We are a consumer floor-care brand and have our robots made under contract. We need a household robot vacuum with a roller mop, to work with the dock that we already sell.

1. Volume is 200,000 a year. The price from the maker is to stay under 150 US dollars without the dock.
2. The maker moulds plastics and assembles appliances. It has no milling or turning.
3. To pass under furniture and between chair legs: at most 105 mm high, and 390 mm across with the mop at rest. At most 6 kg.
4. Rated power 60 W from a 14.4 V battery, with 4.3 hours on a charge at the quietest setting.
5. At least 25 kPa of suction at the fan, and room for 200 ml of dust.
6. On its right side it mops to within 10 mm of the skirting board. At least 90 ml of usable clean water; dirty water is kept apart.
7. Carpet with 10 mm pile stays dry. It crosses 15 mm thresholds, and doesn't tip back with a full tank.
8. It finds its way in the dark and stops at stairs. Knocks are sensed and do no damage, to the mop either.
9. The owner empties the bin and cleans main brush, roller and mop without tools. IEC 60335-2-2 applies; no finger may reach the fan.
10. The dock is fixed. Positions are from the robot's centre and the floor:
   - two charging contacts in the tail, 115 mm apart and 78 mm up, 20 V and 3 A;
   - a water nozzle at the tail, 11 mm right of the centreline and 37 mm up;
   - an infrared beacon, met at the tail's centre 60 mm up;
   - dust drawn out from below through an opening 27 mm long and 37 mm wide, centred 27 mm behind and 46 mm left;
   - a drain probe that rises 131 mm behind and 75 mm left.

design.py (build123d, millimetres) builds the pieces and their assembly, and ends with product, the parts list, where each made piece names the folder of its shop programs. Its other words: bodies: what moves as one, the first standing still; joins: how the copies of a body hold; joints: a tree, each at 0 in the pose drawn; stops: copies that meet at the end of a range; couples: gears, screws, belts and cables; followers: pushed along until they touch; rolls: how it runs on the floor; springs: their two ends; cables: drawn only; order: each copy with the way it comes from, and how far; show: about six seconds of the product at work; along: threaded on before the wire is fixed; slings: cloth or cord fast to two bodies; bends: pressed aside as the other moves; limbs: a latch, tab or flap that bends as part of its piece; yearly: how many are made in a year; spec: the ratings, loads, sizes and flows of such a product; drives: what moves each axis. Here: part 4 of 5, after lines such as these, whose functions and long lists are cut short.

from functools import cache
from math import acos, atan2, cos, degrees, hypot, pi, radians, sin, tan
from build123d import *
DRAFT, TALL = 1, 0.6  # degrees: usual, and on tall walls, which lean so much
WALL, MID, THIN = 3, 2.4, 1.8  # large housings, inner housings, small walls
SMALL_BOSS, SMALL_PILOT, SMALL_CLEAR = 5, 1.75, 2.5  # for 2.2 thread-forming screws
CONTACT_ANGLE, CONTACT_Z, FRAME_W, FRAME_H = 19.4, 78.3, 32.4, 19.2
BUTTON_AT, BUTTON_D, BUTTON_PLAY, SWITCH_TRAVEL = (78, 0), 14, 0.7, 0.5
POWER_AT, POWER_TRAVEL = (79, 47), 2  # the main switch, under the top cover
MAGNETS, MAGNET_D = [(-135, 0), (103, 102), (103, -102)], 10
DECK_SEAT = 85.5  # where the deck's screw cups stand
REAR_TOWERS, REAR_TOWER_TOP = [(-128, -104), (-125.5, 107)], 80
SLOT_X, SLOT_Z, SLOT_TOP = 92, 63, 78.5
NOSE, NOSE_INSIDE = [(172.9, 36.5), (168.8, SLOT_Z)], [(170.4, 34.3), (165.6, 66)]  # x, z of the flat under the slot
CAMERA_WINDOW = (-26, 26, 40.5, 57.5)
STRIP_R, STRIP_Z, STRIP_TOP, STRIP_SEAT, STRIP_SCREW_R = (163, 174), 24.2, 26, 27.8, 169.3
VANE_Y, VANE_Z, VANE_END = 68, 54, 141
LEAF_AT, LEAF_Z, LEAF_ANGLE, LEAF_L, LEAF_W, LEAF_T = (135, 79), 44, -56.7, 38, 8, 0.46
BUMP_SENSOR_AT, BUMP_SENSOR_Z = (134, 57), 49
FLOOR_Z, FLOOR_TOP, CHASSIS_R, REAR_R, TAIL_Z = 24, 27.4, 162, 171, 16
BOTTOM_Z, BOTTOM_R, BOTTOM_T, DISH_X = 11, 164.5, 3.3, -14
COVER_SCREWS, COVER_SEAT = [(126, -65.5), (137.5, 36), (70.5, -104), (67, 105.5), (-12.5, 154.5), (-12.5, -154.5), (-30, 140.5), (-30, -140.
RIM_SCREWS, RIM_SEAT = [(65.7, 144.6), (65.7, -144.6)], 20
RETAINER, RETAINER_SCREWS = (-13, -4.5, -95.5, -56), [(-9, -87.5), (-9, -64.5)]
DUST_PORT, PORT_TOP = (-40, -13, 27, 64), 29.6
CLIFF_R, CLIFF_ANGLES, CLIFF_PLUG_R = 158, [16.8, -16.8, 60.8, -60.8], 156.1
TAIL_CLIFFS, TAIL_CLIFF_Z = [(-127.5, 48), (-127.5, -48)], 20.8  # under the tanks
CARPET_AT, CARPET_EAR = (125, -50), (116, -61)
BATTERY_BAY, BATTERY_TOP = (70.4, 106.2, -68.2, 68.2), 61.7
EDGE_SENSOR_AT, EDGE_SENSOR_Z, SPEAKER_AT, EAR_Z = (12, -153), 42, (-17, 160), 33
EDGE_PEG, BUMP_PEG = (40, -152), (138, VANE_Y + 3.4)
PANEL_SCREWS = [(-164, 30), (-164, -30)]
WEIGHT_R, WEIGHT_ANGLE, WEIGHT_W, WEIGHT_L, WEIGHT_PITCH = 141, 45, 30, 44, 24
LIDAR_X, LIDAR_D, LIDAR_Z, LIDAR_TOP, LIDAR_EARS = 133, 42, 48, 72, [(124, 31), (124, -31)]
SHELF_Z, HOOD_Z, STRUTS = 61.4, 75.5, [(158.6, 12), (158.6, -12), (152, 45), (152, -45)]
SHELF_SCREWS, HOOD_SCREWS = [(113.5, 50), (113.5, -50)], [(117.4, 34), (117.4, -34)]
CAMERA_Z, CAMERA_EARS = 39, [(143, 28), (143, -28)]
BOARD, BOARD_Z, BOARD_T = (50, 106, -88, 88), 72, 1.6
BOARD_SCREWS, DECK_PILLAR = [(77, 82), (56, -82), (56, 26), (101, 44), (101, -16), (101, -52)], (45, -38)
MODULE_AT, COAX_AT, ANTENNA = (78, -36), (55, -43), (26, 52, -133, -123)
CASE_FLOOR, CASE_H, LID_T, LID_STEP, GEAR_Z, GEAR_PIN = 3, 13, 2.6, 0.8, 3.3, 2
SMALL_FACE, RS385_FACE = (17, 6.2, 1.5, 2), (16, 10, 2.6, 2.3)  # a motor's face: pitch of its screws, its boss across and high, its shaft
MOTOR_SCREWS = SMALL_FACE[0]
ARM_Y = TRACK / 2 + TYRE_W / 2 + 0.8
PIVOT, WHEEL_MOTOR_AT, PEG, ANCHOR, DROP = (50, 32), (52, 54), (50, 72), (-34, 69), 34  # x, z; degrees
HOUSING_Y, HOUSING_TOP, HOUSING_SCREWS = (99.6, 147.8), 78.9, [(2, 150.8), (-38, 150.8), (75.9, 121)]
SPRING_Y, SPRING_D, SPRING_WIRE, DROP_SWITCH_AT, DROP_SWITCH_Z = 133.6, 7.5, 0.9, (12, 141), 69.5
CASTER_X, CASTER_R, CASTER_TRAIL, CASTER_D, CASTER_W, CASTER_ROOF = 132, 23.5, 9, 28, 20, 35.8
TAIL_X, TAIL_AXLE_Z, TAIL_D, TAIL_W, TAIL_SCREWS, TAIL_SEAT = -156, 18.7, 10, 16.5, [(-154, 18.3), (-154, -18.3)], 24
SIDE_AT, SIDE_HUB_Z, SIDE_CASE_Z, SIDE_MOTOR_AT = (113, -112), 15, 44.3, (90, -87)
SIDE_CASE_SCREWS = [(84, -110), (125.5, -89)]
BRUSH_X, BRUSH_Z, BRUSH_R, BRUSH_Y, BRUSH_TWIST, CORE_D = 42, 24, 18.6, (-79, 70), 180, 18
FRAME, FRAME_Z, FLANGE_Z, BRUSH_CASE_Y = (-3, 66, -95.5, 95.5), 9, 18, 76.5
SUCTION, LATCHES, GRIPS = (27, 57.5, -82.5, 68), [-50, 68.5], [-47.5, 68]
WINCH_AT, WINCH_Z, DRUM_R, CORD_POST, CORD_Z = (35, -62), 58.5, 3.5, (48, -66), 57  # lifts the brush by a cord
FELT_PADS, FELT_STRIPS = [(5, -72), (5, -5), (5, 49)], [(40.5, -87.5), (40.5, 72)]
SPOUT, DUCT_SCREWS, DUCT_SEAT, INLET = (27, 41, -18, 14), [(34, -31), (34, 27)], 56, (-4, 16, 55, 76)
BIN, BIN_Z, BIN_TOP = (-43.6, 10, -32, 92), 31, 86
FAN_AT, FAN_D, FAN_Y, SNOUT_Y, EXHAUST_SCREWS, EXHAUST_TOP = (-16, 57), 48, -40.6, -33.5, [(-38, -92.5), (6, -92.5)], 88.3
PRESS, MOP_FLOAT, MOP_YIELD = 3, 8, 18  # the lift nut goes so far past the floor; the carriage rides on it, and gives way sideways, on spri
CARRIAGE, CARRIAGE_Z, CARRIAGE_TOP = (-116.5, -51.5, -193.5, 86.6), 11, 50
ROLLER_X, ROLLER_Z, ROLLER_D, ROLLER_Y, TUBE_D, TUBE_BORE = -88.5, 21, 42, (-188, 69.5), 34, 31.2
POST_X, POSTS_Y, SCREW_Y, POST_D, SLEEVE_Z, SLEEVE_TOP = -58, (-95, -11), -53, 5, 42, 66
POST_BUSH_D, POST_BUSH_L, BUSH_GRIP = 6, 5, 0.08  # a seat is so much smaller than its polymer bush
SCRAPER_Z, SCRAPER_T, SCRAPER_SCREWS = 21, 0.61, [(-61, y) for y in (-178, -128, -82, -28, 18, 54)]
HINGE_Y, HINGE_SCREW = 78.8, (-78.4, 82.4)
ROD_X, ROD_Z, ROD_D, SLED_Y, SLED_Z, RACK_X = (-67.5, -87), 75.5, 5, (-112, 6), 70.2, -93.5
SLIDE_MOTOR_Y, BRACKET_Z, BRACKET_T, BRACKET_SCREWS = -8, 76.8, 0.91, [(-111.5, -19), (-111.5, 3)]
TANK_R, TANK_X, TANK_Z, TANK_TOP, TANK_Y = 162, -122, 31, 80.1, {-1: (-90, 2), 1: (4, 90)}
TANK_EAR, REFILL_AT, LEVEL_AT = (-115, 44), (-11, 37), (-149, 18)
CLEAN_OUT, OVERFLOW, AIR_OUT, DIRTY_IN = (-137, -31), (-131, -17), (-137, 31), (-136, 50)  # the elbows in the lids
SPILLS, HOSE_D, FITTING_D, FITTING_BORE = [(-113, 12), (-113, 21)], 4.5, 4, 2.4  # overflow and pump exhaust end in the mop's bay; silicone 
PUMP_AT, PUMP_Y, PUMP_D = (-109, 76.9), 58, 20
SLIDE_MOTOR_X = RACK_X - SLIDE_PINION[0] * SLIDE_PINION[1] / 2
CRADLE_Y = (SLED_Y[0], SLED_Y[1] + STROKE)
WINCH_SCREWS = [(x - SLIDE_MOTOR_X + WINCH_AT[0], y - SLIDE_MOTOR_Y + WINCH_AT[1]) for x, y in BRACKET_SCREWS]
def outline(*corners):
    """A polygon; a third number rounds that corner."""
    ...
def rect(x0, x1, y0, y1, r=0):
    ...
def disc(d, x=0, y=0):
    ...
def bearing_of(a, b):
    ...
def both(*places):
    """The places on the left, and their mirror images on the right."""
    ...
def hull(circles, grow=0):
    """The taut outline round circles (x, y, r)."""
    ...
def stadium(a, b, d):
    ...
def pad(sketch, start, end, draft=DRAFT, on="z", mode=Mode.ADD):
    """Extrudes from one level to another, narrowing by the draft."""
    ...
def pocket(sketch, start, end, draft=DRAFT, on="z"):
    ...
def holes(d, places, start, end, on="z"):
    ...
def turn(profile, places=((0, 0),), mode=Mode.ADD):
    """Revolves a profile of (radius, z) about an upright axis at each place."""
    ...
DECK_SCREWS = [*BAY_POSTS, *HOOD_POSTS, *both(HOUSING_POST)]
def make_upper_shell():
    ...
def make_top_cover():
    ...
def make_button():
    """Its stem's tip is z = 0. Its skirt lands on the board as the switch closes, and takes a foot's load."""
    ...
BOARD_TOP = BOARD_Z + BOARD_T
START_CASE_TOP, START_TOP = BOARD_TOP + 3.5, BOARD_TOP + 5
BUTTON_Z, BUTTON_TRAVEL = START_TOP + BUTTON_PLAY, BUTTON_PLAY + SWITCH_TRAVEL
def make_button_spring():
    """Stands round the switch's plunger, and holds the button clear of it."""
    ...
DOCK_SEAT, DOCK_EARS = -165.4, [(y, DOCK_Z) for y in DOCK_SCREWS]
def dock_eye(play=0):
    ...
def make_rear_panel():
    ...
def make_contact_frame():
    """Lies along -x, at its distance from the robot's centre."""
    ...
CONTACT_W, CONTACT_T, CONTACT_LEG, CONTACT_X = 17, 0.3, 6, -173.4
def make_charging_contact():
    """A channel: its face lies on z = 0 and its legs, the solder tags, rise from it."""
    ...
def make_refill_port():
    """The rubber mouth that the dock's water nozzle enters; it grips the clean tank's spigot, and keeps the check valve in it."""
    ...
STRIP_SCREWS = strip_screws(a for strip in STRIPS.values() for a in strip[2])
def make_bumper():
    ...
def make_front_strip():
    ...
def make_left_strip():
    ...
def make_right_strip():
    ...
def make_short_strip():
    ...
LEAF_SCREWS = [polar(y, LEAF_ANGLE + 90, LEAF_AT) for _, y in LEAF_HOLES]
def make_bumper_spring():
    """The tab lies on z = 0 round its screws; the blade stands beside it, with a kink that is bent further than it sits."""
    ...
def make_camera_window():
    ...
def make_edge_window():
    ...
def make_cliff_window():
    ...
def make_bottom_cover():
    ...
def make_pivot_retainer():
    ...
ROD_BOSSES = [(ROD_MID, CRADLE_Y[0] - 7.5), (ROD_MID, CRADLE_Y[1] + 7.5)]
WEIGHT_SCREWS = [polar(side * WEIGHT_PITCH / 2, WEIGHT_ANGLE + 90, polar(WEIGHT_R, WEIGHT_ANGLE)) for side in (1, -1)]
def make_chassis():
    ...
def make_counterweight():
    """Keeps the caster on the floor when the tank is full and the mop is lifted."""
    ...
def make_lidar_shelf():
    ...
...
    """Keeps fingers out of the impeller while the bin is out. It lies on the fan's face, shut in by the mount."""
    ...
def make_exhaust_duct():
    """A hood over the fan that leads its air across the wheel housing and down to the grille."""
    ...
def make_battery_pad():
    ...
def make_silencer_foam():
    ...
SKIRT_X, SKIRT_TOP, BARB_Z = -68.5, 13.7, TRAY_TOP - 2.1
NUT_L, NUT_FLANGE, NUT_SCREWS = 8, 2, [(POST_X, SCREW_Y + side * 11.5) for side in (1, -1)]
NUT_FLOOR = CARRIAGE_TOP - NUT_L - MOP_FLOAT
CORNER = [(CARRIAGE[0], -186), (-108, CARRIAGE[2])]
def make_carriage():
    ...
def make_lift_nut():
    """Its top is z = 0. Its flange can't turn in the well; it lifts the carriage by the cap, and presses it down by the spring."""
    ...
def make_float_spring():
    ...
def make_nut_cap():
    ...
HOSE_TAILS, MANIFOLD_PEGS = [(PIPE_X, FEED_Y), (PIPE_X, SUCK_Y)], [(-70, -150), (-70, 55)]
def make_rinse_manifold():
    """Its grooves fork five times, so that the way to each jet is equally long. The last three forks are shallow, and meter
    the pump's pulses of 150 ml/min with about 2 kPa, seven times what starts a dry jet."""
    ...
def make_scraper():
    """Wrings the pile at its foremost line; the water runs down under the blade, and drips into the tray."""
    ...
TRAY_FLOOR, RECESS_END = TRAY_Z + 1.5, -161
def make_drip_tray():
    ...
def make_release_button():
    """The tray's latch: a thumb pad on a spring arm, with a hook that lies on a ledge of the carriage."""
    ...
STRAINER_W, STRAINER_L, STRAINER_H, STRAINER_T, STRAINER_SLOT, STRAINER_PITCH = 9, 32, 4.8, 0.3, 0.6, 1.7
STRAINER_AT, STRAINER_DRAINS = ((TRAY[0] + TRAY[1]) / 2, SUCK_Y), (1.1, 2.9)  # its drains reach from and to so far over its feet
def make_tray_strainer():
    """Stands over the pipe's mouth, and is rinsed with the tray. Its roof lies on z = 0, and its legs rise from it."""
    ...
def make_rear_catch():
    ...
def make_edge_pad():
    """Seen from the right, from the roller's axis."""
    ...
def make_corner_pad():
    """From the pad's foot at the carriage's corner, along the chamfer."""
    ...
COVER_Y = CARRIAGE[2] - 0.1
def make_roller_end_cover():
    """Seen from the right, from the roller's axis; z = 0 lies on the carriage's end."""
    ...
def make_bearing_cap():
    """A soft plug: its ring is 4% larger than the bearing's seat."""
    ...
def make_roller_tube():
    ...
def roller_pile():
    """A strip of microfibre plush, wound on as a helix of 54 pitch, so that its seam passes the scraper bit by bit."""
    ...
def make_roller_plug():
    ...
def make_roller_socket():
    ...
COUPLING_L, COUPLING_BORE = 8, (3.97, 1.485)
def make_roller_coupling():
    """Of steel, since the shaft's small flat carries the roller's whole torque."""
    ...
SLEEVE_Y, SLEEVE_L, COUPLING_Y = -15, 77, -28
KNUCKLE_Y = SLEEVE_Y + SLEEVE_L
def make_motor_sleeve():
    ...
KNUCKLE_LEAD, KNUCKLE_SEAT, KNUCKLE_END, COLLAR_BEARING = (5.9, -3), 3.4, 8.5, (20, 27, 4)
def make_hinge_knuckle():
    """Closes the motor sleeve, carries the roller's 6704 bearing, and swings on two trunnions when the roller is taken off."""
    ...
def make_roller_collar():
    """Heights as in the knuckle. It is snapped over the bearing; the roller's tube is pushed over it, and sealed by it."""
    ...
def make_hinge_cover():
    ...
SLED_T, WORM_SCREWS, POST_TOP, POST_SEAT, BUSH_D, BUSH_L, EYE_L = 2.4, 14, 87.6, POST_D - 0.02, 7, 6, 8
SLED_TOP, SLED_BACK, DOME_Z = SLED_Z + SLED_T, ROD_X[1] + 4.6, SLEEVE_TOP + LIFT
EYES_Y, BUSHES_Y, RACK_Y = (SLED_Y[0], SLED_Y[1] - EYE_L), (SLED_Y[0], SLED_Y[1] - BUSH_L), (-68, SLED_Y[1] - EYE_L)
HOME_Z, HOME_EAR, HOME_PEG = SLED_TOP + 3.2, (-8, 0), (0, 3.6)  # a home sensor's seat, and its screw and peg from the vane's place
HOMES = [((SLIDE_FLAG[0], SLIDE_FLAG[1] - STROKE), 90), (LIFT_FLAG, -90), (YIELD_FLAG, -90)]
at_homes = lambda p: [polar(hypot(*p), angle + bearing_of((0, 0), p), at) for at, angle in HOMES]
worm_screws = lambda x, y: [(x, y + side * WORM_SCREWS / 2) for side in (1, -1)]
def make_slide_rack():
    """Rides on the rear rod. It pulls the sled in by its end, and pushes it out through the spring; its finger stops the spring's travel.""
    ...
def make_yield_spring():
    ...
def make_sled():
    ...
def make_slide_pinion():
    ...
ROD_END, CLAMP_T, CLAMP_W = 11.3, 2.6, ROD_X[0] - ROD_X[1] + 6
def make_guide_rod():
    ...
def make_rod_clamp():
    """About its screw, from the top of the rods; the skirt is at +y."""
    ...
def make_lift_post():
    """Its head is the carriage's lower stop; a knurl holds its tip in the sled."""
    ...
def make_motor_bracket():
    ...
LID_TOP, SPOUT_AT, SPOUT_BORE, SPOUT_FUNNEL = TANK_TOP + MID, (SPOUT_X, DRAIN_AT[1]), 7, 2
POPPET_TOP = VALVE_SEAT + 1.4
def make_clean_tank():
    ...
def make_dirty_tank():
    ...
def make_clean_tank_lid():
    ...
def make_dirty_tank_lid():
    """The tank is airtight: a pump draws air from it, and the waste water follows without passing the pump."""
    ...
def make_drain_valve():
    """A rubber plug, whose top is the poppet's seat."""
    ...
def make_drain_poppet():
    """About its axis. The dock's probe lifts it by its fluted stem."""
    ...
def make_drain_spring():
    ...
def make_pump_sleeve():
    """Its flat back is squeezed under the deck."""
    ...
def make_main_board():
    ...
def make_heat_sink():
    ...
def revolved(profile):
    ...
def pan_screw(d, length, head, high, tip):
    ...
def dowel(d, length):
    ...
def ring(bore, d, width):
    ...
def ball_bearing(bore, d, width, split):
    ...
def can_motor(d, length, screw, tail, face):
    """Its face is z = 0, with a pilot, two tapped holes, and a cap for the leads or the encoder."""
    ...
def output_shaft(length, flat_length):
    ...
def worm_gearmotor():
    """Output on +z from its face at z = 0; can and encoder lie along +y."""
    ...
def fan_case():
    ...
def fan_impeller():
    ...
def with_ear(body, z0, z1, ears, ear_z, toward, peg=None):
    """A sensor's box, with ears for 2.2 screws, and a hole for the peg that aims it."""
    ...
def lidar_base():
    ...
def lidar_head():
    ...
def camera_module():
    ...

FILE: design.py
def bumper_sensor(side):
    """A slotted light barrier, about its screw; the vane enters the slot along -x."""
    y = side * (VANE_Y - BUMP_SENSOR_AT[1])
    with BuildPart() as sensor:
        add(with_ear(rect(0, 6.5, y - 5, y + 5), 0, 10, [(0, 0)], 0, [(3, y - side * 5)], (BUMP_PEG[0] - BUMP_SENSOR_AT[0], side * (BUMP_PEG[1] - BUMP_SENSOR_AT[1]))))
        pocket(rect(1.5, 7, y - 1.8, y + 1.8), 0, 10, 0)
    return sensor.part


def home_sensor():
    """A slotted light barrier, about the vane's place; the slot is open toward +x."""
    with BuildPart() as sensor:
        add(with_ear(rect(-4.6, 2.4, -5, 5), 0, 6, [HOME_EAR], 0, [(-6, 0)], HOME_PEG))
        pocket(rect(-2.8, 3, -1.8, 1.8), 0, 6, 0)
    return sensor.part


def dock_sensor():
    """Two infrared eyes with a wall between them, and an emitter, behind a dark pane."""
    with BuildPart() as sensor:
        pad(dock_eye(), -174, -170.8, 0, "x")
        pad(dock_eye(1), -170.8, DOCK_SEAT, 0, "x")
        pad(stadium(*DOCK_EARS, 6), DOCK_SEAT, DOCK_SEAT + 1.5, 0, "x")
        holes(SMALL_CLEAR, DOCK_EARS, DOCK_SEAT, DOCK_SEAT + 1.5, "x")
    return sensor.part


def slide_switch():
    """Its case, and its knob, which stands at "on"."""
    with BuildPart() as case:
        pad(rect(-2.2, 2.2, -4.3, 4.3), 0, 4.4, 0)
        pocket(rect(-1.05, 1.05, -1 - POWER_TRAVEL / 2, 1 + POWER_TRAVEL / 2), 4.4, 1, 0)
    return case.part, Pos(0, -POWER_TRAVEL / 2, 1) * flat(rect(-1, 1, -1, 1), 15.4)


def barb(start):
    """The outline of a barbed tail for hose of 3 bore, from its root to its tip."""
    return [(1.7, start), (1.7, start + 3.6), (2.1, start + 3.6), (1.5, start + 6.7), (FITTING_BORE / 2, start + 6.7)]


TAIL_H, ELBOW_Z, ELBOW_REACH = 7.5, 3, 10.5


def hose_tail():
    return revolved([(FITTING_BORE / 2, -MID), (FITTING_D / 2, -MID), (FITTING_D / 2, 0), (2.9, 0), (2.9, 0.8), *barb(0.8)])


def hose_elbow():
    """Its spigot points to -z, its barb to +x."""
    with BuildPart() as elbow:
        turn([(0, -3.5), (FITTING_D / 2, -3.5), (FITTING_D / 2, 0), (2.9, 0), (2.9, ELBOW_Z + 2.4, 0.8), (0, ELBOW_Z + 2.4)])
        add(Pos(0, 0, ELBOW_Z) * Rot(0, 90, 0) * revolve(Plane.XZ * outline((FITTING_BORE / 2, 0), (1.7, 0), *barb(ELBOW_REACH - 6.7)[1:]), Axis.Z, mode=Mode.PRIVATE))
        holes(FITTING_BORE, [(0, 0)], -3.5, ELBOW_Z + 1.4)
        holes(FITTING_BORE - 0.1, [(0, ELBOW_Z)], 0, ELBOW_REACH, "x")
    return elbow.part


def duckbill():
    """A rubber check valve, from its flange's back; its lips are shut."""
    return revolved([(0.7, 0), (2.3, 0), (2.3, 0.5), (1.25, 0.5), (1.25, 3.5), (0.3, 6), (0, 6), (0, 5.4), (0.7, 3.4)])


def drop_switch():
    """Its case, and its plunger, which the arm's peg presses in by 0.8 when the wheel hangs free."""
    x, z = DROP_SWITCH_AT[0], PEG_DROPPED[1]
    with BuildPart() as switch:
        add(with_ear(rect(x + 4, x + 10.5, -2.9, 2.9), SWITCH_TOP - 12.8, SWITCH_TOP, [(x, 0)], DROP_SWITCH_Z - 1.5, [(x + 5, 0)]))
        holes(2.1, [(0, z)], x + 10.5, x + 5, "x")
    with BuildPart() as plunger:
        pad(disc(2, 0, z), x + 5 + PLUNGER_TRAVEL, PEG_DROPPED[0] - PEG_D / 2 + 0.8, 0, "x")
    return switch.part, plunger.part


SWITCH_TOP, PLUNGER_TRAVEL = HOUSING_TOP - MID - 0.1, 1.4


CLIFF_H, CLIFF_SOCKET = 11.7, 6


def cliff_sensor(top=CLIFF_H, socket=True):
    with BuildPart() as sensor:
        pad(rect(-4.4, 4.4, -8.9, 8.9, 1), 4, top, 0)
        pad([rect(-3.3, 3.3, side * 0.6, side * 7.8, 0.6) for side in (1, -1)], 4, 1.3, 0)
        holes(3.4, [(0, -4), (0, 4)], 1.3, 3)
        if socket:
            pad(Pos(CLIFF_PLUG_R - CLIFF_R, 0) * rect(-2.25, 2.25, -3.95, 3.95), top, top + CLIFF_SOCKET, 0)
    return sensor.part


def battery_pack():
    """Eight 18650 cells, staggered in their shrink sleeve."""
    cells = [(x, z, 9.3) for x, z in ((-7.9, 9.3), (-7.9, 27.4), (7.9, 18), (7.9, 36.1))]
    with BuildPart() as pack:
        pad(hull(cells), -67, 67, 0, "y")
    return pack.part


def water_pump():
    """Its barbed nozzles point along -z from z = 0."""
    with BuildPart() as pump:
        turn([(0, 0), (PUMP_D / 2, 0, 0.8), (PUMP_D / 2, 42), (8, 42), (8, 48), (0, 48)])
        turn([(FITTING_BORE / 2, 0), *((r, -z) for r, z in barb(0))], NOZZLES)
    return pump.part


NOZZLES = [(4, -4), (4, 4)]


def edge_sensor():
    return with_ear(rect(18, 44, -155, -149, 1), EDGE_SENSOR_Z, 60, [EDGE_SENSOR_AT], EDGE_SENSOR_Z, [(20, -152)], EDGE_PEG)


def carpet_sensor():
    return with_ear(disc(13, *CARPET_AT), 12.5, 35, [CARPET_EAR], EAR_Z, [CARPET_AT])


def speaker():
    return with_ear(rect(-44, -22, 154.5, 163, 2), EAR_Z, 63, [SPEAKER_AT], EAR_Z, [(-24, 159)])


def level_sensor():
    return revolved([(0, -10), (3.5, -6.5), (3.5, -3), (3.95, -2.5), (3.95, 0), (6, 0), (6, 2), (0, 2)])


def dust_filter():
    """A pleated element in its frame, from the foot of its clean face."""
    with BuildPart() as cartridge:
        pad(rect(-FILTER_W / 2, FILTER_W / 2, 0, FILTER_H, 1), 0, FILTER_T, 0, "y")
        pocket(rect(-19.7, 19.7, 3.2, FILTER_H - 3.2, 1), 0, 3, 0, "y")  # with the gasket, a plenum 5 deep
        pocket([outline((x - 1, FILTER_T), (x + 1, FILTER_T), (x, 3.6)) for x in (2.4 * k for k in range(-8, 9))], 2, FILTER_H - 2, 0)
    return cartridge.part


def tact_switch():
    """Its case and its plunger."""
    with BuildPart() as switch:
        pad(rect(-3, 3, -3, 3), 0, START_CASE_TOP - BOARD_TOP, 0)
        holes(3.6, [(0, 0)], START_TOP - BOARD_TOP, 1)
    return switch.part, Pos(0, 0, 1 + SWITCH_TRAVEL) * flat(disc(3.5), START_TOP - BOARD_TOP - 1 - SWITCH_TRAVEL)


MODULE_W, MODULE_T = 36, 3


def compute_module():
    with BuildPart() as module:
        pad(rect(-MODULE_W / 2, MODULE_W / 2, -MODULE_W / 2, MODULE_W / 2), 0, 1.2, 0)
        pad(rect(-16, 16, -16, 16, 1), 1.2, MODULE_T, 0)
    return module.part


def magnet():
    r = MAGNET_D / 2
    return revolved([(0, 0), (r - 0.2, 0), (r, 0.2), (r, 1.8), (r - 0.2, 2), (0, 2)])


def e_clip():
    return flat(disc(9) - disc(4) - outline((0, -1.6), (5, -2.2), (5, 2.2), (0, 1.6)), 0.7)


# ---------------------------------------------------------------- places
def across(x, y, z, way=1):
    """A place whose z runs across the robot."""
    return Location(Plane((x, y, z), x_dir=(1, 0, 0), z_dir=(0, way, 0)))


def on_top(places, z):
    return [Pos(*p, z) for p in places]


def from_below(places, z):
    return [Pos(*p, z) * Rot(180, 0, 0) for p in places]


def drafted(origin, along):
    """A place on an upright wall with draft, its x along the wall."""
    return Location(Plane(origin, x_dir=along, z_dir=Vector(along).cross(Vector(0, 0, 1)))) * Rot(-TALL, 0, 0)


class Drive:
    """A gear train as it stands in the robot; hand is -1 in the mirrored case."""

    def __init__(self, name, frame, train, screws, hand=1):
        self.name, self.frame, self.train, self.screws, self.hand = name, frame, train, screws, hand
        self.out = [round(v) for v in Plane(frame).z_dir]

    def at(self, p, z=0, angle=0):
        return self.frame * Pos(p[0], self.hand * p[1], z) * Rot(0, 0, self.hand * angle)

    def gear(self, k, z=GEAR_Z):
        return self.at(self.train.shafts[k], z, self.train.turns[k])

    def motor(self):
        return self.at(self.train.shafts[0], 0, self.train.motor_turn)

    def lid_screws(self):
        return [self.at(p, CASE_H + LID_T) for p in self.screws]


WHEELS = [Drive(f"{name} wheel", across(PIVOT[0], side * ARM_Y, PIVOT[1], side), WHEEL_TRAIN, ARM_SCREWS, -side) for name, side in (("left", 1), ("right", -1))]
SIDE = Drive("side brush", Pos(*SIDE_AT, SIDE_CASE_Z), SIDE_TRAIN, SIDE_LID_SCREWS)
MAIN = Drive("main brush", across(BRUSH_X, BRUSH_CASE_Y, BRUSH_Z), BRUSH_TRAIN, BRUSH_LID_SCREWS)
DRIVES = [*WHEELS, SIDE, MAIN]
WHEEL_MOTOR, SIDE_MOTOR = (32, 19.5, 2.5, (20, 4), SMALL_FACE), (32, 13, 2.5, (12, 1.5), SMALL_FACE)
BRUSH_MOTOR, ROLLER_MOTOR = (27.7, 38, 2.5, (12, 3), RS385_FACE), (25, 66, 3, (16, 4), (*SMALL_FACE[:3], 4))
LEAVES = [Pos(*LEAF_AT, LEAF_Z - 7.5) * Rot(0, 0, LEAF_ANGLE), Pos(LEAF_AT[0], -LEAF_AT[1], LEAF_Z + 7.5) * Rot(0, 0, -LEAF_ANGLE) * Rot(180, 0, 0)]
CONTACTS = [Rot(0, 0, side * CONTACT_ANGLE) for side in (-1, 1)]
CLIFFS = [Rot(0, 0, a) * Pos(CLIFF_R, 0, FLOOR_Z) for a in CLIFF_ANGLES]
BRACKET_TOP, PINION_Z, LEAD_TIP = BRACKET_Z + BRACKET_T, SLED_Z + 0.2, 39.5
MOTOR_Y, WINCH_TOP, DRUM_Z = SLEEVE_Y + 3, WINCH_Z + BRACKET_T, WINCH_Z - 6.4
roller = lambda y, way=1: across(ROLLER_X, y, ROLLER_Z, way)
brush = lambda y: across(BRUSH_X, y, BRUSH_Z)
pump = lambda side: across(PUMP_AT[0], side * PUMP_Y, PUMP_AT[1], side)
housing_face = lambda z: HOUSING_Y[1] - (z - FLOOR_TOP) * tan(radians(TALL))
FAN, FILTER = across(FAN_AT[0], FAN_Y, FAN_AT[1]), Pos(BIN_MID, filter_face(BIN_FLOOR), BIN_FLOOR) * Rot(DRAFT, 0, 0)
ELBOWS = [(CLEAN_OUT, 0), (OVERFLOW, bearing_of(OVERFLOW, SPILLS[0])), (AIR_OUT, 0), (DIRTY_IN, 0)]
SPRING_FEET = {"Button": Pos(*BUTTON_AT, START_CASE_TOP), "Yield": across(ROD_X[1], SLED_Y[0] + EYE_L, ROD_Z), "Float": Pos(POST_X, SCREW_Y, NUT_FLOOR), "Drain": Pos(*SPOUT_AT, POPPET_TOP)}
PORT_MID, BATTERY_X = ((DUST_PORT[0] + DUST_PORT[1]) / 2, (DUST_PORT[2] + DUST_PORT[3]) / 2), (BATTERY_BAY[0] + BATTERY_BAY[1]) / 2


def spring_place(side):
    way = Vector(PEG[0] - ANCHOR[0], 0, PEG[1] - ANCHOR[1]).normalized()
    return Location(Plane(Vector(ANCHOR[0], side * SPRING_Y, ANCHOR[1]) + way * (SPRING_SPAN - SPRING_L) / 2, z_dir=way))


def window_place():
    """On the inside of the bumper's flat."""
    low, high = (Vector(x, 0, z) for x, z in NOSE_INSIDE)
    middle = low + (high - low) * ((CAMERA_WINDOW[2] + CAMERA_WINDOW[3]) / 2 - low.Z) / (high.Z - low.Z)
    return Location(Plane(middle, x_dir=(0, -1, 0), z_dir=Vector(0, -1, 0).cross(high - low)))


if __name__ == "__main__":
    screw, small_screw = pan_screw(2.9, 9.5, 5.5, 2.4, (0.6, 2.3)), pan_screw(2.2, 6.5, 4.2, 1.8, (0.4, 1.8))
    m3_screw, m25_screw, m2_screw = pan_screw(3, 6, 5.6, 2.4, (2.3, 0.4)), pan_screw(2.5, 6, 5, 2.1, (1.9, 0.3)), lambda length: pan_screw(2, length, 4, 1.6, (1.5, 0.25))
    wheel_bearing, brush_bearing, roller_bearing = ball_bearing(10, 19, 5, 12.9), ball_bearing(8, 16, 5, 10.6), ball_bearing(5, 11, 5, 6.9)
    collar_bearing, power_switch, bush = ball_bearing(*COLLAR_BEARING, 22.4), slide_switch(), ring(ROD_D + 0.1, BUSH_D, BUSH_L)
    motor_shaft, gear_pin, wheel_pin, strut, disc_magnet = Pos(0, 0, -11.9) * dowel(2, 20), dowel(GEAR_PIN, 14), make_wheel_pin(), dowel(1.5, STRUT_L), magnet()
    pinion, first_gear, second_gear, axle_gear = make_motor_pinion(), make_first_gear(), make_second_gear(), make_axle_gear()
    hub, tyre, spring, leaf = make_wheel_hub(), make_tyre(), make_wheel_spring(), make_bumper_spring()
    frame, contact, cliff_window = make_contact_frame(), make_charging_contact(), make_cliff_window()
    felt_pad, felt_strip, flap, bristles = make_felt_pad(), make_felt_strip(), blade_profile(), strip_brush()
    bracket, rod, clamp, post, pump_sleeve = make_motor_bracket(), make_guide_rod(), make_rod_clamp(), make_lift_post(), make_pump_sleeve()
    wheel_motor, switch, start_switch, cliff, water = can_motor(*WHEEL_MOTOR), drop_switch(), tact_switch(), cliff_sensor(), water_pump()
    tail_cliff = cliff_sensor(TANK_Z - 0.3 - TAIL_CLIFF_Z, socket=False)
    assembly = Compound(children=[
        make_chassis(),  # Chassis-1
        Rot(0, 0, WEIGHT_ANGLE) * across(WEIGHT_R, -WEIGHT_L / 2, FLOOR_TOP + WEIGHT_W / 2) * make_counterweight(),  # Counterweight-1
        *[p * ring(3.2, 9, 0.8) for p in on_top(WEIGHT_SCREWS, FLOOR_TOP + WEIGHT_W)],  # Weight washer
        *[p * screw for p in on_top(WEIGHT_SCREWS, FLOOR_TOP + WEIGHT_W + 0.8)],  # Weight screw
        make_bottom_cover(),  # Bottom cover-1
        *[p * screw for p in from_below(COVER_SCREWS, COVER_SEAT) + from_below(RIM_SCREWS, RIM_SEAT)],  # Cover screw
        make_pivot_retainer(),  # Pivot retainer-1
        *[p * small_screw for p in from_below(RETAINER_SCREWS, BOTTOM_Z + 2)],  # Retainer screw
        make_upper_shell(),  # Upper shell-1
        *[p * screw for p in on_top(DECK_SCREWS, DECK_SEAT + 2.2)],  # Deck screw
        *[p * screw for p in from_below(REAR_TOWERS, REAR_TOWER_TOP - 2)],  # Tower screw
        make_top_cover(),  # Top cover-1
        *[p * disc_magnet for p in on_top(MAGNETS, 87.4)],  # Shell magnet
        *[p * disc_magnet for p in on_top(MAGNETS, 89.6)],  # Cover magnet
        Pos(*BUTTON_AT, BUTTON_Z) * make_button(),  # Button-1
        SPRING_FEET["Button"] * make_button_spring(),  # Button spring-1
        make_rear_panel(),  # Rear panel-1
        *[p * small_screw for p in on_top(PANEL_SCREWS, EAR_Z + 2.1)],  # Panel screw
        dock_sensor(),  # Dock sensor-1
        *[Location(Plane.YZ) * Pos(*p, DOCK_SEAT + 1.5) * small_screw for p in DOCK_EARS],  # Dock sensor screw
        *[p * frame for p in CONTACTS],  # Contact frame
        *[p * Location(Plane.YZ) * Pos(0, CONTACT_Z, CONTACT_X - CONTACT_T) * contact for p in CONTACTS],  # Charging contact
        make_refill_port(),  # Refill port-1
        Location(Plane.YZ) * Pos(*REFILL_AT, -169) * duckbill(),  # Refill valve-1
        make_bumper(),  # Bumper-1
        make_front_strip(),  # Front strip-1
        make_left_strip(),  # Left strip-1
        make_right_strip(),  # Right strip-1
        make_short_strip(),  # Short strip-1
        *[p * small_screw for p in from_below(STRIP_SCREWS, STRIP_SEAT - 1.6)],  # Strip screw
        window_place() * make_camera_window(),  # Camera window-1
        *[p * leaf for p in LEAVES],  # Bumper spring
        *[p * small_screw for p in on_top(LEAF_SCREWS, LEAF_Z - 7.5 + LEAF_T) + on_top(both(*LEAF_SCREWS)[2:], LEAF_Z + 7.5)],  # Spring screw
        Pos(*BUMP_SENSOR_AT, BUMP_SENSOR_Z) * bumper_sensor(1),  # Left bumper sensor-1
        Pos(*both(BUMP_SENSOR_AT)[1], BUMP_SENSOR_Z) * bumper_sensor(-1),  # Right bumper sensor-1
        *[p * small_screw for p in on_top(both(BUMP_SENSOR_AT), BUMP_SENSOR_Z + 1.5)],  # Bumper sensor screw
        make_edge_window(),  # Edge window-1
        edge_sensor(),  # Edge sensor-1
        carpet_sensor(),  # Carpet sensor-1
        speaker(),  # Speaker-1
        *[p * small_screw for p in on_top([EDGE_SENSOR_AT], EDGE_SENSOR_Z + 1.5) + on_top([CARPET_EAR, SPEAKER_AT], EAR_Z + 1.5)],  # Ear screw
        *[p * cliff_window for p in CLIFFS + on_top(TAIL_CLIFFS, TAIL_CLIFF_Z)],  # Cliff window
        *[p * cliff for p in CLIFFS],  # Cliff sensor
        *[p * tail_cliff for p in on_top(TAIL_CLIFFS, TAIL_CLIFF_Z)],  # Tail cliff sensor
        camera_module(),  # Camera-1
        *[p * small_screw for p in on_top(CAMERA_EARS, CAMERA_Z + 1.5)],  # Camera screw
        lidar_base(),  # Lidar base-1
        Pos(LIDAR_X, 0) * lidar_head(),  # Lidar head-1
        *[p * small_screw for p in on_top(LIDAR_EARS, LIDAR_Z + 1.5)],  # Lidar screw
        make_lidar_shelf(),  # Lidar shelf-1
        *[p * screw for p in on_top(SHELF_SCREWS, SLOT_Z)],  # Shelf screw
        *[p * strut for p in on_top(STRUTS, STRUT_Z)],  # Strut
        make_lidar_hood(),  # Lidar hood-1
        *[p * small_screw for p in on_top(HOOD_SCREWS, HOOD_Z + THIN)],  # Hood screw
        Pos(0, 0, BOARD_Z) * make_main_board(),  # Main board-1
        *[p * screw for p in on_top(BOARD_SCREWS, BOARD_TOP)],  # Board screw
        Pos(*BUTTON_AT, BOARD_TOP) * start_switch[0],  # Start switch-1
        Pos(*BUTTON_AT, BOARD_TOP) * start_switch[1],  # Start switch plunger-1
        Pos(*POWER_AT, BOARD_TOP) * power_switch[0],  # Power switch-1
        Pos(*POWER_AT, BOARD_TOP) * power_switch[1],  # Power switch knob-1
        Pos(0, 0, HOUSING_TOP) * flat(rect(*ANTENNA, 1), 0.3),  # Antenna-1
        Pos(*MODULE_AT, BOARD_TOP) * compute_module(),  # Compute module-1
        across(MODULE_AT[0], MODULE_AT[1] + MODULE_W / 2, BOARD_TOP + MODULE_T, -1) * make_heat_sink(),  # Heat sink-1
        Pos(BATTERY_X, 0, BATTERY_TOP - 45.4) * battery_pack(),  # Battery-1
        Pos(BATTERY_X, 0, BOTTOM_Z + BOTTOM_T) * make_battery_pad(),  # Battery pad-1
        Pos(CASTER_X, 0) * make_caster_fork(),  # Caster fork-1
        Pos(CASTER_X, 0, STEM_Z + 0.6) * make_caster_stem(),  # Caster stem-1
        Pos(CASTER_X, 0, STEM_GROOVE) * e_clip(),  # Caster clip-1
        across(CASTER_X - CASTER_TRAIL, 0, CASTER_D / 2) * make_caster_wheel(),  # Caster wheel-1
        across(CASTER_X - CASTER_TRAIL, -14, CASTER_D / 2) * dowel(3, 28),  # Caster axle-1
        make_tail_bracket(),  # Tail bracket-1
        across(TAIL_X, 0, TAIL_AXLE_Z) * make_tail_wheel(),  # Tail wheel-1
        across(TAIL_X, -12, TAIL_AXLE_Z) * dowel(2, 24),  # Tail axle-1
        *[p * small_screw for p in from_below(TAIL_SCREWS, TAIL_SEAT)],  # Tail screw
        *[d.gear(0) * pinion for d in (*WHEELS, SIDE)],  # Motor pinion
        MAIN.gear(0) * make_brush_pinion(),  # Brush pinion-1
        *[d.gear(1) * first_gear for d in DRIVES],  # First gear
        *[d.gear(2) * second_gear for d in (*WHEELS, SIDE)],  # Second gear
        *[d.gear(k, 1) * gear_pin for d in DRIVES for k in (1, 2)],  # Gear pin
        *[d.at(p, CASE_FLOOR) * m25_screw for d in DRIVES for p in d.train.motor_screws],  # Motor screw
        *[p * small_screw for d in DRIVES for p in d.lid_screws()],  # Lid screw
        make_left_wheel_housing(),  # Left wheel housing-1
        make_right_wheel_housing(),  # Right wheel housing-1
        *[p * screw for p in from_below(both(*HOUSING_SCREWS), FLOOR_Z)],  # Housing screw
        WHEELS[0].frame * make_left_wheel_arm(),  # Left wheel arm-1
        WHEELS[1].frame * make_right_wheel_arm(),  # Right wheel arm-1
        WHEELS[0].frame * make_left_arm_lid(),  # Left arm lid-1
        WHEELS[1].frame * make_right_arm_lid(),  # Right arm lid-1
        *[d.motor() * wheel_motor for d in WHEELS],  # Wheel motor
        *[d.motor() * motor_shaft for d in WHEELS],  # Wheel motor shaft
        *[d.gear(3, 0) * axle_gear for d in WHEELS],  # Axle gear
        *[d.gear(3, -3) * wheel_bearing[0] for d in WHEELS],  # Wheel bearing inner
        *[d.gear(3, -3) * wheel_bearing[1] for d in WHEELS],  # Wheel bearing outer
        *[d.gear(3, 0) * hub for d in WHEELS],  # Wheel hub
        *[d.gear(3, 0) * Rot(0, 0, 90 - 90 * d.hand) * tyre for d in WHEELS],  # Tyre
        *[d.gear(3, AXLE_END - 2.2) * Rot(180, 0, 0) * screw for d in WHEELS],  # Hub screw
        *[across(x, side * housing_face(z - 3), z, -side) * wheel_pin for x, z in (PIVOT, ANCHOR) for side in (1, -1)],  # Wheel pin
        *[spring_place(side) * spring for side in (1, -1)],  # Wheel spring
        *[Pos(0, y) * switch[0] for _, y in both(DROP_SWITCH_AT)],  # Drop switch
        *[Pos(0, y) * switch[1] for _, y in both(DROP_SWITCH_AT)],  # Drop switch plunger
        *[p * small_screw for p in from_below(both(DROP_SWITCH_AT), DROP_SWITCH_Z - 1.5)],  # Switch screw
        SIDE.frame * make_side_brush_case(),  # Side brush case-1
        SIDE.frame * make_side_brush_lid(),  # Side brush lid-1
        *[p * screw for p in on_top(SIDE_CASE_SCREWS, SIDE_CASE_Z + 2.2)],  # Side case screw
        SIDE.motor() * can_motor(*SIDE_MOTOR),  # Side brush motor-1
        SIDE.motor() * motor_shaft,  # Side brush motor shaft-1
        SIDE.gear(3, 0) * make_brush_spindle(),  # Brush spindle-1
        Pos(*SIDE_AT) * make_side_brush_hub(),  # Side brush hub-1
        Pos(*SIDE_AT) * Location(ARM_PLANE) * make_side_brush_arm(),  # Side brush arm-1
        Pos(*SIDE_AT) * tuft(0),  # Outer tuft-1
        Pos(*SIDE_AT) * tuft(1),  # Inner tuft-1
        SIDE.gear(3, SPINDLE_END - 1.7) * Rot(180, 0, 0) * small_screw,  # Side brush screw-1
        make_brush_chamber(),  # Brush chamber-1
        MAIN.frame * make_brush_gear_case(),  # Brush gear case-1
        MAIN.frame * make_brush_gear_lid(),  # Brush gear lid-1
        *[MAIN.at(p, 1.6) * small_screw for p in BRUSH_EARS],  # Brush case screw
        MAIN.motor() * can_motor(*BRUSH_MOTOR),  # Main brush motor-1
        MAIN.motor() * Pos(0, 0, -11.9) * dowel(RS385_FACE[3], 20),  # Main brush motor shaft-1
        MAIN.gear(2) * make_idler_gear(),  # Idler gear-1
        MAIN.gear(3, 0) * make_brush_gear(),  # Brush gear-1
        MAIN.gear(3, -2) * brush_bearing[0],  # Brush bearing inner-1
        MAIN.gear(3, -2) * brush_bearing[1],  # Brush bearing outer-1
        brush(BRUSH_Y[0]) * make_brush_core(),  # Brush core-1
        brush(BRUSH_Y[0]) * make_brush_vanes(),  # Brush vanes-1
        *[brush(BRUSH_Y[0]) * Rot(0, 0, a) * flap for a in FLAP_ANGLES],  # Brush flap
        *[brush(BRUSH_Y[0]) * Rot(0, 0, a) * bristles for a in BRISTLE_ANGLES],  # Bristle strip
        brush(BRUSH_Y[1]) * make_brush_drive_plug(),  # Brush drive plug-1
        brush(BRUSH_Y[0]) * make_brush_idle_plug(),  # Brush idle plug-1
        brush(BRUSH_Y[0] - 8) * make_brush_axle(),  # Brush axle-1
        brush(TUNNEL_Y[0]) * Rot(0, 0, 180) * make_brush_end_cap(),  # Brush end cap-1
        make_brush_cover(),  # Brush cover-1
        across(SUCTION[0] - 3.5, SUCTION[2], FRAME_Z) * make_brush_lip(),  # Brush lip-1
        *[p * felt_pad for p in on_top(FELT_PADS, FRAME_Z - 0.5)],  # Felt pad
        *[p * felt_strip for p in on_top(FELT_STRIPS, FRAME_Z - 0.5)],  # Felt strip
        make_duct_boot(),  # Duct boot-1
        make_suction_duct(),  # Suction duct-1

        *[p * small_screw for p in on_top(DUCT_SCREWS, DUCT_SEAT + DUCT_EAR)],  # Duct screw
        MOUTH * Pos(0, 0, -FOAM_T) * make_inlet_gasket(),  # Inlet gasket-1
        Pos(*PORT_MID, PORT_TOP) * make_port_gasket(),  # Port gasket-1
        make_dust_bin(),  # Dust bin-1
        make_bin_lid(),  # Bin lid-1
        Pos(0, 0, BIN_LID_Z - 1.5) * make_lid_gasket(),  # Lid gasket-1
        Pos(0, 0, BIN_Z - 1) * make_bin_flap(),  # Bin flap-1
        Pos(0, 0, BIN_Z - 2) * make_flap_plate(),  # Flap plate-1
        FILTER * dust_filter(),  # Filter-1
        FILTER * across(0, 0, FILTER_H / 2, -1) * make_filter_gasket(),  # Filter gasket-1
        FILTER * across(0, FILTER_T, FILTER_H / 2) * make_filter_screen(),  # Filter screen-1
        FAN * fan_case(),  # Fan-1
        FAN * fan_impeller(),  # Fan impeller-1
        FAN * make_fan_mount(),  # Fan mount-1
        FAN * make_fan_guard(),  # Fan guard-1
        FAN * SNOUT * make_fan_gasket(),  # Fan gasket-1
        make_exhaust_duct(),  # Exhaust duct-1
        *[p * small_screw for p in on_top(EXHAUST_SCREWS, EXHAUST_TOP - 3.4)],  # Exhaust screw
        drafted((FAN_AT[0], -HOUSING_Y[0], FLOOR_TOP), (-1, 0, 0)) * Pos(0, 26) * make_silencer_foam(),  # Silencer foam-1
        *[across(x, CRADLE_Y[0] - ROD_END, ROD_Z) * rod for x in ROD_X],  # Guide rod
        *[Pos(*p, ROD_Z + ROD_D / 2) * Rot(0, 0, a) * clamp for p, a in zip(ROD_BOSSES, (180, 0))],  # Rod clamp
        *[p * screw for p in on_top(ROD_BOSSES, ROD_Z + ROD_D / 2 + CLAMP_T)],  # Clamp screw
        *[p * bracket for p in (Pos(SLIDE_MOTOR_X, SLIDE_MOTOR_Y, BRACKET_Z), Pos(*WINCH_AT, WINCH_Z))],  # Motor bracket
        *[p * small_screw for p in on_top(BRACKET_SCREWS, BRACKET_TOP) + on_top(WINCH_SCREWS, WINCH_TOP)],  # Bracket screw
        Pos(*WINCH_AT, WINCH_TOP) * Rot(180, 0, 0) * worm_gearmotor(),  # Winch motor-1
        Pos(*WINCH_AT, WINCH_TOP) * Rot(180, 0, 0) * output_shaft(WINCH_TOP - DRUM_Z, 7),  # Winch motor shaft-1
        *[p * m2_screw(4) for p in from_below(worm_screws(*WINCH_AT), WINCH_Z)],  # Winch motor screw
        Pos(*WINCH_AT, DRUM_Z) * make_winch_drum(),  # Winch drum-1
        Pos(SLIDE_MOTOR_X, SLIDE_MOTOR_Y, BRACKET_TOP) * Rot(0, 180, 0) * worm_gearmotor(),  # Slide motor-1
        Pos(SLIDE_MOTOR_X, SLIDE_MOTOR_Y, BRACKET_TOP) * Rot(180, 0, 0) * output_shaft(BRACKET_TOP - PINION_Z, 6),  # Slide motor shaft-1
        *[p * m2_screw(4) for p in from_below(worm_screws(SLIDE_MOTOR_X, SLIDE_MOTOR_Y), BRACKET_Z)],  # Slide motor screw
        Pos(SLIDE_MOTOR_X, SLIDE_MOTOR_Y, PINION_Z) * make_slide_pinion(),  # Slide pinion-1
        make_slide_rack(),  # Slide rack-1
        SPRING_FEET["Yield"] * make_yield_spring(),  # Yield spring-1
        make_sled(),  # Sled-1
        *[across(x, y, ROD_Z) * bush for y in BUSHES_Y for x in ROD_X],  # Slide bush
        *[Pos(*at, HOME_Z) * Rot(0, 0, angle) * home_sensor() for at, angle in HOMES],  # Home sensor
        *[p * small_screw for p in on_top(at_homes(HOME_EAR), HOME_Z + 1.5)],  # Home sensor screw
        Pos(POST_X, SCREW_Y, SLED_TOP) * Rot(0, 180, 0) * worm_gearmotor(),  # Lift motor-1
        Pos(POST_X, SCREW_Y, LEAD_TIP) * dowel(4, SLED_TOP + 8 - LEAD_TIP),  # Lift screw-1
        *[p * m2_screw(5) for p in from_below(worm_screws(POST_X, SCREW_Y), SLED_Z)],  # Lift motor screw
        *[Pos(POST_X, y, SLEEVE_Z - PRESS) * post for y in POSTS_Y],  # Lift post
        make_carriage(),  # Carriage-1
        *[Pos(POST_X, POSTS_Y[0], z) * ring(POST_D + 0.1, POST_BUSH_D, POST_BUSH_L) for z in (SLEEVE_Z, SLEEVE_TOP - POST_BUSH_L)],  # Post bush
        Pos(POST_X, SCREW_Y, CARRIAGE_TOP) * make_lift_nut(),  # Lift nut-1
        SPRING_FEET["Float"] * make_float_spring(),  # Float spring-1
        Pos(0, 0, CARRIAGE_TOP) * make_nut_cap(),  # Nut cap-1
        *[p * small_screw for p in on_top(NUT_SCREWS, CARRIAGE_TOP + BRACKET_T)],  # Nut cap screw
        *[p * hose_tail() for p in on_top(HOSE_TAILS, CARRIAGE_TOP)],  # Hose tail
        make_rinse_manifold(),  # Rinse manifold-1
        Pos(0, 0, SCRAPER_Z) * make_scraper(),  # Scraper-1
        *[p * small_screw for p in from_below(SCRAPER_SCREWS, SCRAPER_Z)],  # Scraper screw
        make_drip_tray(),  # Drip tray-1
        make_release_button(),  # Release button-1
        Pos(*STRAINER_AT, TRAY_FLOOR + STRAINER_H) * Rot(0, 180, 0) * make_tray_strainer(),  # Tray strainer-1
        Pos(CARRIAGE[0] + MID + 1.04, 60, SKIRT_TOP) * make_rear_catch(),  # Rear catch-1
        drafted((ROLLER_X, CARRIAGE[2], SKIRT_TOP), (1, 0, 0)) * Pos(0, ROLLER_Z - SKIRT_TOP) * make_edge_pad(),  # Edge pad-1
        drafted((*CORNER[1], SKIRT_TOP), Vector(CORNER[1]) - Vector(CORNER[0])) * make_corner_pad(),  # Corner pad-1
        roller(SLEEVE_Y) * make_motor_sleeve(),  # Motor sleeve-1
        roller(KNUCKLE_Y) * make_hinge_knuckle(),  # Hinge knuckle-1
        roller(KNUCKLE_Y) * Pos(*KNUCKLE_LEAD, KNUCKLE_END - 1.8) * ring(2.2, 3.4, 1.8),  # Lead grommet-1
        roller(KNUCKLE_Y + KNUCKLE_SEAT) * collar_bearing[0],  # Collar bearing inner-1
        roller(KNUCKLE_Y + KNUCKLE_SEAT) * collar_bearing[1],  # Collar bearing outer-1
        roller(KNUCKLE_Y) * make_roller_collar(),  # Roller collar-1
        make_hinge_cover(),  # Hinge cover-1
        Pos(*HINGE_SCREW, SKIRT_TOP - 2.1) * Rot(180, 0, 0) * small_screw,  # Hinge screw-1
        roller(MOTOR_Y, -1) * can_motor(*ROLLER_MOTOR),  # Roller motor-1
        roller(MOTOR_Y, -1) * output_shaft(MOTOR_Y - COUPLING_Y, COUPLING_L),  # Roller motor shaft-1
        *[roller(SLEEVE_Y, -1) * Pos(side * MOTOR_SCREWS / 2, 0) * m3_screw for side in (1, -1)],  # Roller motor screw
        roller(SLEEVE_Y - 3) * ring(4, 8, 2),  # Shaft seal-1
        roller(COUPLING_Y) * make_roller_coupling(),  # Roller coupling-1
        roller(COUPLING_Y - 2.3) * make_roller_socket(),  # Roller socket-1
        roller(ROLLER_Y[0]) * make_roller_tube(),  # Roller tube-1
        roller(ROLLER_Y[0]) * roller_pile(),  # Roller pile-1
        roller(ROLLER_Y[0]) * make_roller_plug(),  # Roller plug-1
        roller(COVER_Y + 0.1) * roller_bearing[0],  # Roller bearing inner-1
        roller(COVER_Y + 0.1) * roller_bearing[1],  # Roller bearing outer-1
        roller(COVER_Y, -1) * make_roller_end_cover(),  # Roller end cover-1
        roller(COVER_Y - 0.9, -1) * make_bearing_cap(),  # Bearing cap-1
        make_clean_tank(),  # Clean tank-1
        make_clean_tank_lid(),  # Clean tank lid-1
        make_dirty_tank(),  # Dirty tank-1
        make_dirty_tank_lid(),  # Dirty tank lid-1
        *[p * small_screw for p in on_top(both(TANK_EAR), LID_TOP - 0.4)],  # Tank screw
        *[p * level_sensor() for p in on_top(both(LEVEL_AT), LID_TOP)],  # Level sensor
        *[Pos(*at, LID_TOP) * Rot(0, 0, angle) * hose_elbow() for at, angle in ELBOWS],  # Hose elbow
        make_drain_valve(),  # Drain valve-1
        Pos(*SPOUT_AT) * make_drain_poppet(),  # Drain poppet-1
        SPRING_FEET["Drain"] * make_drain_spring(),  # Drain spring-1
        pump(1) * water,  # Air pump-1
        pump(-1) * water,  # Water pump-1
        *[pump(side) * Pos(0, 0, 10) * Rot(0, 0, 90 + side * 90) * pump_sleeve for side in (1, -1)],  # Pump sleeve
    ])


# ---------------------------------------------------------------- product
WHITE, BLACK, GREY, DARK, BLUE, NATURAL, SMOKED = (f"{colour} plastic" for colour in ("#e9eaec", "#1d1d1f", "#a9aaab", "#3a3b3d", "#1f55e0", "#efeadc", "#0c0c0e"))
POM, FELT = "acetal (POM)", "#8b8c8e plastic"
MADE = [
    ("PC-ABS", WHITE, "Upper shell, Top cover, Button, Rear panel, Bumper"),
    ("PC-ABS V0", BLACK, "Chassis, Bottom cover"),
    ("ABS", BLACK, "Pivot retainer, Front strip, Left strip, Right strip, Short strip, Lidar shelf, Lidar hood, Tail bracket"),
    ("PC-ABS", BLACK, "Brush chamber, Brush cover, Suction duct, Rod clamp"),
    ("ABS", BLACK, "Brush core, Brush drive plug, Brush idle plug"),
    ("ABS", DARK, "Bin lid, Filter screen, Fan guard, Motor sleeve, Hinge knuckle, Roller socket, Roller plug, Clean tank, Clean tank lid, Dirty tank, Dirty tank lid"),
    ("ABS", GREY, "Contact frame"),
    ("PA6-GF30", GREY, "Hinge cover"),
    (POM, GREY, "Roller end cover"),
    ("ABS", BLUE, "Side brush hub, Rear catch"),
    (POM, BLUE, "Release button"),
    ("PC-ABS", GREY, "Carriage, Rinse manifold, Drip tray"),
    ("PC", SMOKED, "Camera window, Edge window, Cliff window"),
    ("PC", "clear", "Dust bin"),
    ("PC", BLACK, "Flap plate"),
    ("PA6-GF30", BLACK, "Left wheel housing, Right wheel housing, Left wheel arm, Right wheel arm, Left arm lid, Right arm lid, Wheel hub"),
    ("PA6-GF30", BLACK, "Brush gear case, Brush gear lid, Side brush lid, Caster fork, Exhaust duct"),
    ("zinc", "zinc", "Sled"),
    ("PVC", DARK, "Roller tube"),
    ("PA6", NATURAL, "First gear, Axle gear, Brush spindle, Brush gear, Slide pinion"),
    ("PA6", DARK, "Caster wheel, Tail wheel"),
    (POM, NATURAL, "Motor pinion, Brush pinion, Second gear, Idler gear, Slide rack, Lift nut, Winch drum"),
    ("sintered stainless steel", "stainless steel", "Roller coupling"),
    (POM, BLACK, "Side brush case, Brush end cap, Drain poppet"),
    ("TPU", BLUE, "Side brush arm, Brush vanes"),
    ("TPE", BLUE, "Bearing cap"),
    ("TPU", "black rubber", "Brush lip"),
    ("TPU", GREY, "Roller collar"),
    ("TPU", "#323335 plastic", "Tyre"),
    ("rubber EPDM", "black rubber", "Fan mount, Drain valve, Pump sleeve, Bin flap"),
    ("silicone", "black rubber", "Duct boot"),
    ("silicone", "#77787a plastic", "Refill port"),
    ("foam", DARK, "Battery pad, Silencer foam, Inlet gasket, Port gasket, Fan gasket, Filter gasket, Lid gasket"),
    ("felt", FELT, "Edge pad, Corner pad"),
    ("felt", DARK, "Felt pad, Felt strip"),
    ("stainless spring steel 301", "stainless steel", "Bumper spring"),
    ("stainless steel 304", "stainless steel", "Scraper, Tray strainer, Nut cap, Guide rod, Lift post, Wheel pin, Brush axle, Float spring, Drain spring"),
    ("mild steel S235", "zinc steel", "Counterweight"),
    ("steel DC01", "zinc steel", "Motor bracket"),
    ("cold-heading steel C10C", "zinc steel", "Caster stem"),
    ("spring steel", "spring steel", "Wheel spring, Yield spring, Button spring"),
    ("phosphor bronze", "nickel", "Charging contact"),
    ("aluminium 6063-T6", "aluminium", "Heat sink"),
    ("FR4", "green plastic", "Main board"),
]
STANDARD = {
    "TAPPING 2.9x9.5": "Cover screw, Deck screw, Tower screw, Shelf screw, Board screw, Housing screw, Hub screw, Side case screw, Clamp screw, Weight screw",
    "TAPPING 2.2x6.5": "Retainer screw, Panel screw, Strip screw, Spring screw, Bumper sensor screw, Ear screw, Camera screw, Lidar screw, Hood screw, Tail screw, "
                       "Lid screw, Switch screw, Side brush screw, Brush case screw, Duct screw, Exhaust screw, Bracket screw, Tank screw, Dock sensor screw, Home sensor screw",
    "TAPPING 2.2x6.5, stainless A2": "Scraper screw, Hinge screw, Nut cap screw",
    "ISO7045 M2.5x6, nylon patch": "Motor screw", "ISO7045 M3x6, stainless A2, nylon patch": "Roller motor screw",
    "ISO7045 M2x4, nylon patch": "Slide motor screw, Winch motor screw", "ISO7045 M2x5, nylon patch": "Lift motor screw",
    "ISO2338 2x14": "Gear pin", "ISO2338 1.5x20": "Strut",
    "BEARING 6800": "Wheel bearing inner, Wheel bearing outer", "BEARING 688": "Brush bearing inner, Brush bearing outer",
    "BEARING 685, stainless, sealed 2RS": "Roller bearing inner, Roller bearing outer",
    "MAGNET 10x2": "Shell magnet, Cover magnet", "DIN6799 4": "Caster clip",
}
STEEL = "zinc steel"
UNITS = [  # as sold, finish, grams of each part
    ("brushed motor 12 V 4 W 4600 rpm, 32 mm, with knurled shaft, magnetic encoder, suppression capacitors, lead and plug", STEEL, {"Wheel motor": 52, "Wheel motor shaft": 0.5}),
    ("brushed motor 12 V 2 W 3600 rpm, 32 mm flat, with knurled shaft and suppression capacitors", STEEL, {"Side brush motor": 36, "Side brush motor shaft": 0.5}),
    ("brushed motor RS-385 14.4 V 15 W 11000 rpm with knurled shaft and suppression capacitors", STEEL, {"Main brush motor": 82, "Main brush motor shaft": 0.5}),
    ("sealed planetary gear motor 25 mm 14.4 V 10 W 220 rpm 0.3 N m with suppression capacitors, lead and plug", STEEL, {"Roller motor": 150, "Roller motor shaft": 2.2}),
    ("worm gear motor 12 V 1.5 W 32 rpm 0.15 N m with encoder and suppression capacitors", STEEL, {"Slide motor": 19, "Slide motor shaft": 1.5}),
    ("worm gear motor 12 V 1.5 W 32 rpm 0.15 N m with output potentiometer and suppression capacitors", STEEL, {"Winch motor": 19, "Winch motor shaft": 1.5}),
    ("right-angle gear motor 12 V 1.5 W 860 rpm with M4 lead screw, encoder and suppression capacitors", STEEL, {"Lift motor": 19, "Lift screw": 4}),
    ("brushless suction fan motor 14.4 V 45 W 30 kPa with its driver", DARK, {"Fan": 165, "Fan impeller": 12}),
    ("dToF lidar 5 V 1.5 W with motor and encoder", SMOKED, {"Lidar base": 42, "Lidar head": 18}),
    ("lithium-ion battery 14.4 V 6.4 Ah 4S2P with protection, thermistor and socket", "#2f6fb5 plastic", {"Battery": 500}),
    ("diaphragm water pump 12 V 2 W", NATURAL, {"Water pump": 45}),
    ("diaphragm air pump 12 V 2 W", NATURAL, {"Air pump": 45}),
    ("USB 2.0 camera and structured light module 5 V 1 W", SMOKED, {"Camera": 20}),
    ("line laser edge sensor 3.3 V", SMOKED, {"Edge sensor": 6}),
    ("ultrasonic carpet sensor 5 V", SMOKED, {"Carpet sensor": 5}),
    ("infrared cliff sensor 3.3 V with socket", SMOKED, {"Cliff sensor": 2}),
    ("flat infrared cliff sensor 3.3 V with lead and plug", SMOKED, {"Tail cliff sensor": 2}),
    ("infrared dock beacon receiver with two eyes and an emitter, 3.3 V", SMOKED, {"Dock sensor": 3}),
    ("slotted photo-interrupter 3.3 V, ear at the back", BLACK, {"Home sensor": 0.6}),
    ("slide switch 30 V 0.3 A, 8.6 x 4.4, long knob", BLACK, {"Power switch": 0.4, "Power switch knob": 0.1}),
    ("adhesive Wi-Fi antenna 2.4 GHz, 26 x 10, with coaxial lead and U.FL plug", BLACK, {"Antenna": 0.8}),
    ("slotted photo-interrupter 3.3 V, ear on the right", BLACK, {"Left bumper sensor": 1}),
    ("slotted photo-interrupter 3.3 V, ear on the left", BLACK, {"Right bumper sensor": 1}),
    ("microswitch 30 V 0.1 A with lead and plug", BLACK, {"Drop switch": 0.9, "Drop switch plunger": 0.1}),
    ("optical level sensor 3.3 V", NATURAL, {"Level sensor": 2}),
    ("boxed speaker 8 ohm 2 W", BLACK, {"Speaker": 16}),
    ("tactile switch 6 x 6 x 5, 12 V 50 mA", BLACK, {"Start switch": 0.2, "Start switch plunger": 0.1}),
    ("computing module 5 V 3 W with Wi-Fi, 36 x 36", "nickel", {"Compute module": 9}),
    ("pleated filter E11, 47 x 51 x 18, 220 cm2", WHITE, {"Filter": 14}),
    ("crimped bundle of nylon bristles, 70 long", BLACK, {"Outer tuft": 0.5}),
    ("crimped bundle of nylon bristles, 66 long", BLACK, {"Inner tuft": 0.5}),
    ("nylon strip brush 8.5 high with dovetail back, cut to 142.5", "#77787a plastic", {"Bristle strip": 2.5}),
    ("TPU blade profile 8.5 x 1.2 with dovetail foot, cut to 142.5", "black rubber", {"Brush flap": 2.4}),
    ("stainless pin 3 x 28, knurled at one end", "stainless steel", {"Caster axle": 1.5}),
    ("stainless pin 2 x 24, knurled at one end", "stainless steel", {"Tail axle": 0.6}),
    ("large washer ISO 7093 M3, 3.2 x 9 x 0.8", STEEL, {"Weight washer": 0.35}),
    ("shaft seal 4 x 8 x 2 NBR", "black rubber", {"Shaft seal": 0.1}),
    ("stainless ball bearing 6704-2RS, 20 x 27 x 4", "stainless steel", {"Collar bearing inner": 2.4, "Collar bearing outer": 3.5}),
    ("polymer plain bearing 5 x 7 x 6", NATURAL, {"Slide bush": 0.2}),
    ("polymer plain bearing 5 x 6 x 5", NATURAL, {"Post bush": 0.06}),
    ("microfibre plush strip, 4 pile, 48 wide, cut to 640", "#c9cacc plastic", {"Roller pile": 24}),
    ("barbed tail for hose of 3 bore, with 4 spigot", NATURAL, {"Hose tail": 0.1}),
    ("barbed elbow for hose of 3 bore, with 4 spigot", NATURAL, {"Hose elbow": 0.2}),
    ("silicone duckbill check valve 2.5", "#77787a plastic", {"Refill valve": 0.05}),
    ("rubber wire seal 3.4 x 1.8 for two cores", "black rubber", {"Lead grommet": 0.02}),
]
named = lambda names: names.split(", ")
copies = lambda name, count, first=1: [f"{name}-{k}" for k in range(first, first + count)]
one = lambda names: [name if name[-1].isdigit() else f"{name}-1" for name in named(names)]
tapped = lambda d, pitch, places: [{"male": False, "d": d, "pitch": pitch, "from": [*p, 0], "to": [*p, -4]} for p in places]
motor_holes = lambda face: [(side * face[0] / 2, 0) for side in (1, -1)]
MOTOR_HOLES = motor_holes(SMALL_FACE)

pieces = {name: {"folder": name.lower().replace(" ", "_"), "material": material, "finish": finish} for material, finish, names in MADE for name in named(names)}
pieces |= {name: {"bought": size} for size, names in STANDARD.items() for name in named(names)}
pieces |= {name: {"bought": unit, "finish": finish, "grams": grams} for unit, finish, parts in UNITS for name, grams in parts.items()}
for name, d, pitch, places in (("Wheel motor", 2.5, 0.45, MOTOR_HOLES), ("Side brush motor", 2.5, 0.45, MOTOR_HOLES), ("Main brush motor", 2.5, 0.45, motor_holes(RS385_FACE)),
                               ("Roller motor", 3, 0.5, MOTOR_HOLES), *((f"{n} motor", 2, 0.4, worm_screws(0, 0)) for n in ("Slide", "Lift", "Winch"))):
    pieces[name]["threads"] = tapped(d, pitch, places)
pieces["Lift screw"]["threads"] = [{"male": True, "d": 4, "pitch": 0.7, "from": [0, 0, 0], "to": [0, 0, SLED_Z - LEAD_TIP]}]
pieces["Lift nut"]["threads"] = [{"male": False, "d": 4, "pitch": 0.7, "from": [0, 0, 0], "to": [0, 0, -NUT_L]}]
for material, names in (("rubber NBR", "Shaft seal, Lead grommet"), ("silicone", "Refill valve"), ("fabric", "Roller pile"), (POM, "Slide bush, Post bush"), ("ABS", "Hose tail, Hose elbow"),
                        ("PA6", "Outer tuft, Inner tuft, Bristle strip"), ("TPU", "Brush flap"), ("stainless steel 304", "Caster axle, Tail axle")):
    for name in named(names):
        pieces[name]["material"] = material
for name in named("Bumper spring, Outer tuft, Inner tuft"):
    pieces[name]["flexible"] = True

X, Y, Z, BACK, RIGHT, DOWN = [1, 0, 0], [0, 1, 0], [0, 0, 1], [-1, 0, 0], [0, -1, 0], [0, 0, -1]
opposite = lambda way: [-v for v in way]
point = lambda place: [round(v, 3) for v in place.position]
hinge = lambda name, on, at, axis, **more: {"name": name, "type": "hinge", "on": on, "moves": name, "at": list(at), "axis": axis, **more}
slide = lambda name, on, at, axis, travel: {"name": name, "type": "slide", "on": on, "moves": name, "at": list(at), "axis": axis, "range": [0, travel]}
put = lambda what, way=Z, travel=100: {"put": one(what) if isinstance(what, str) else what, "from": way, "travel": travel}
fit = lambda group, way=Z, travel=100: put([f"@{group}"], way, travel)
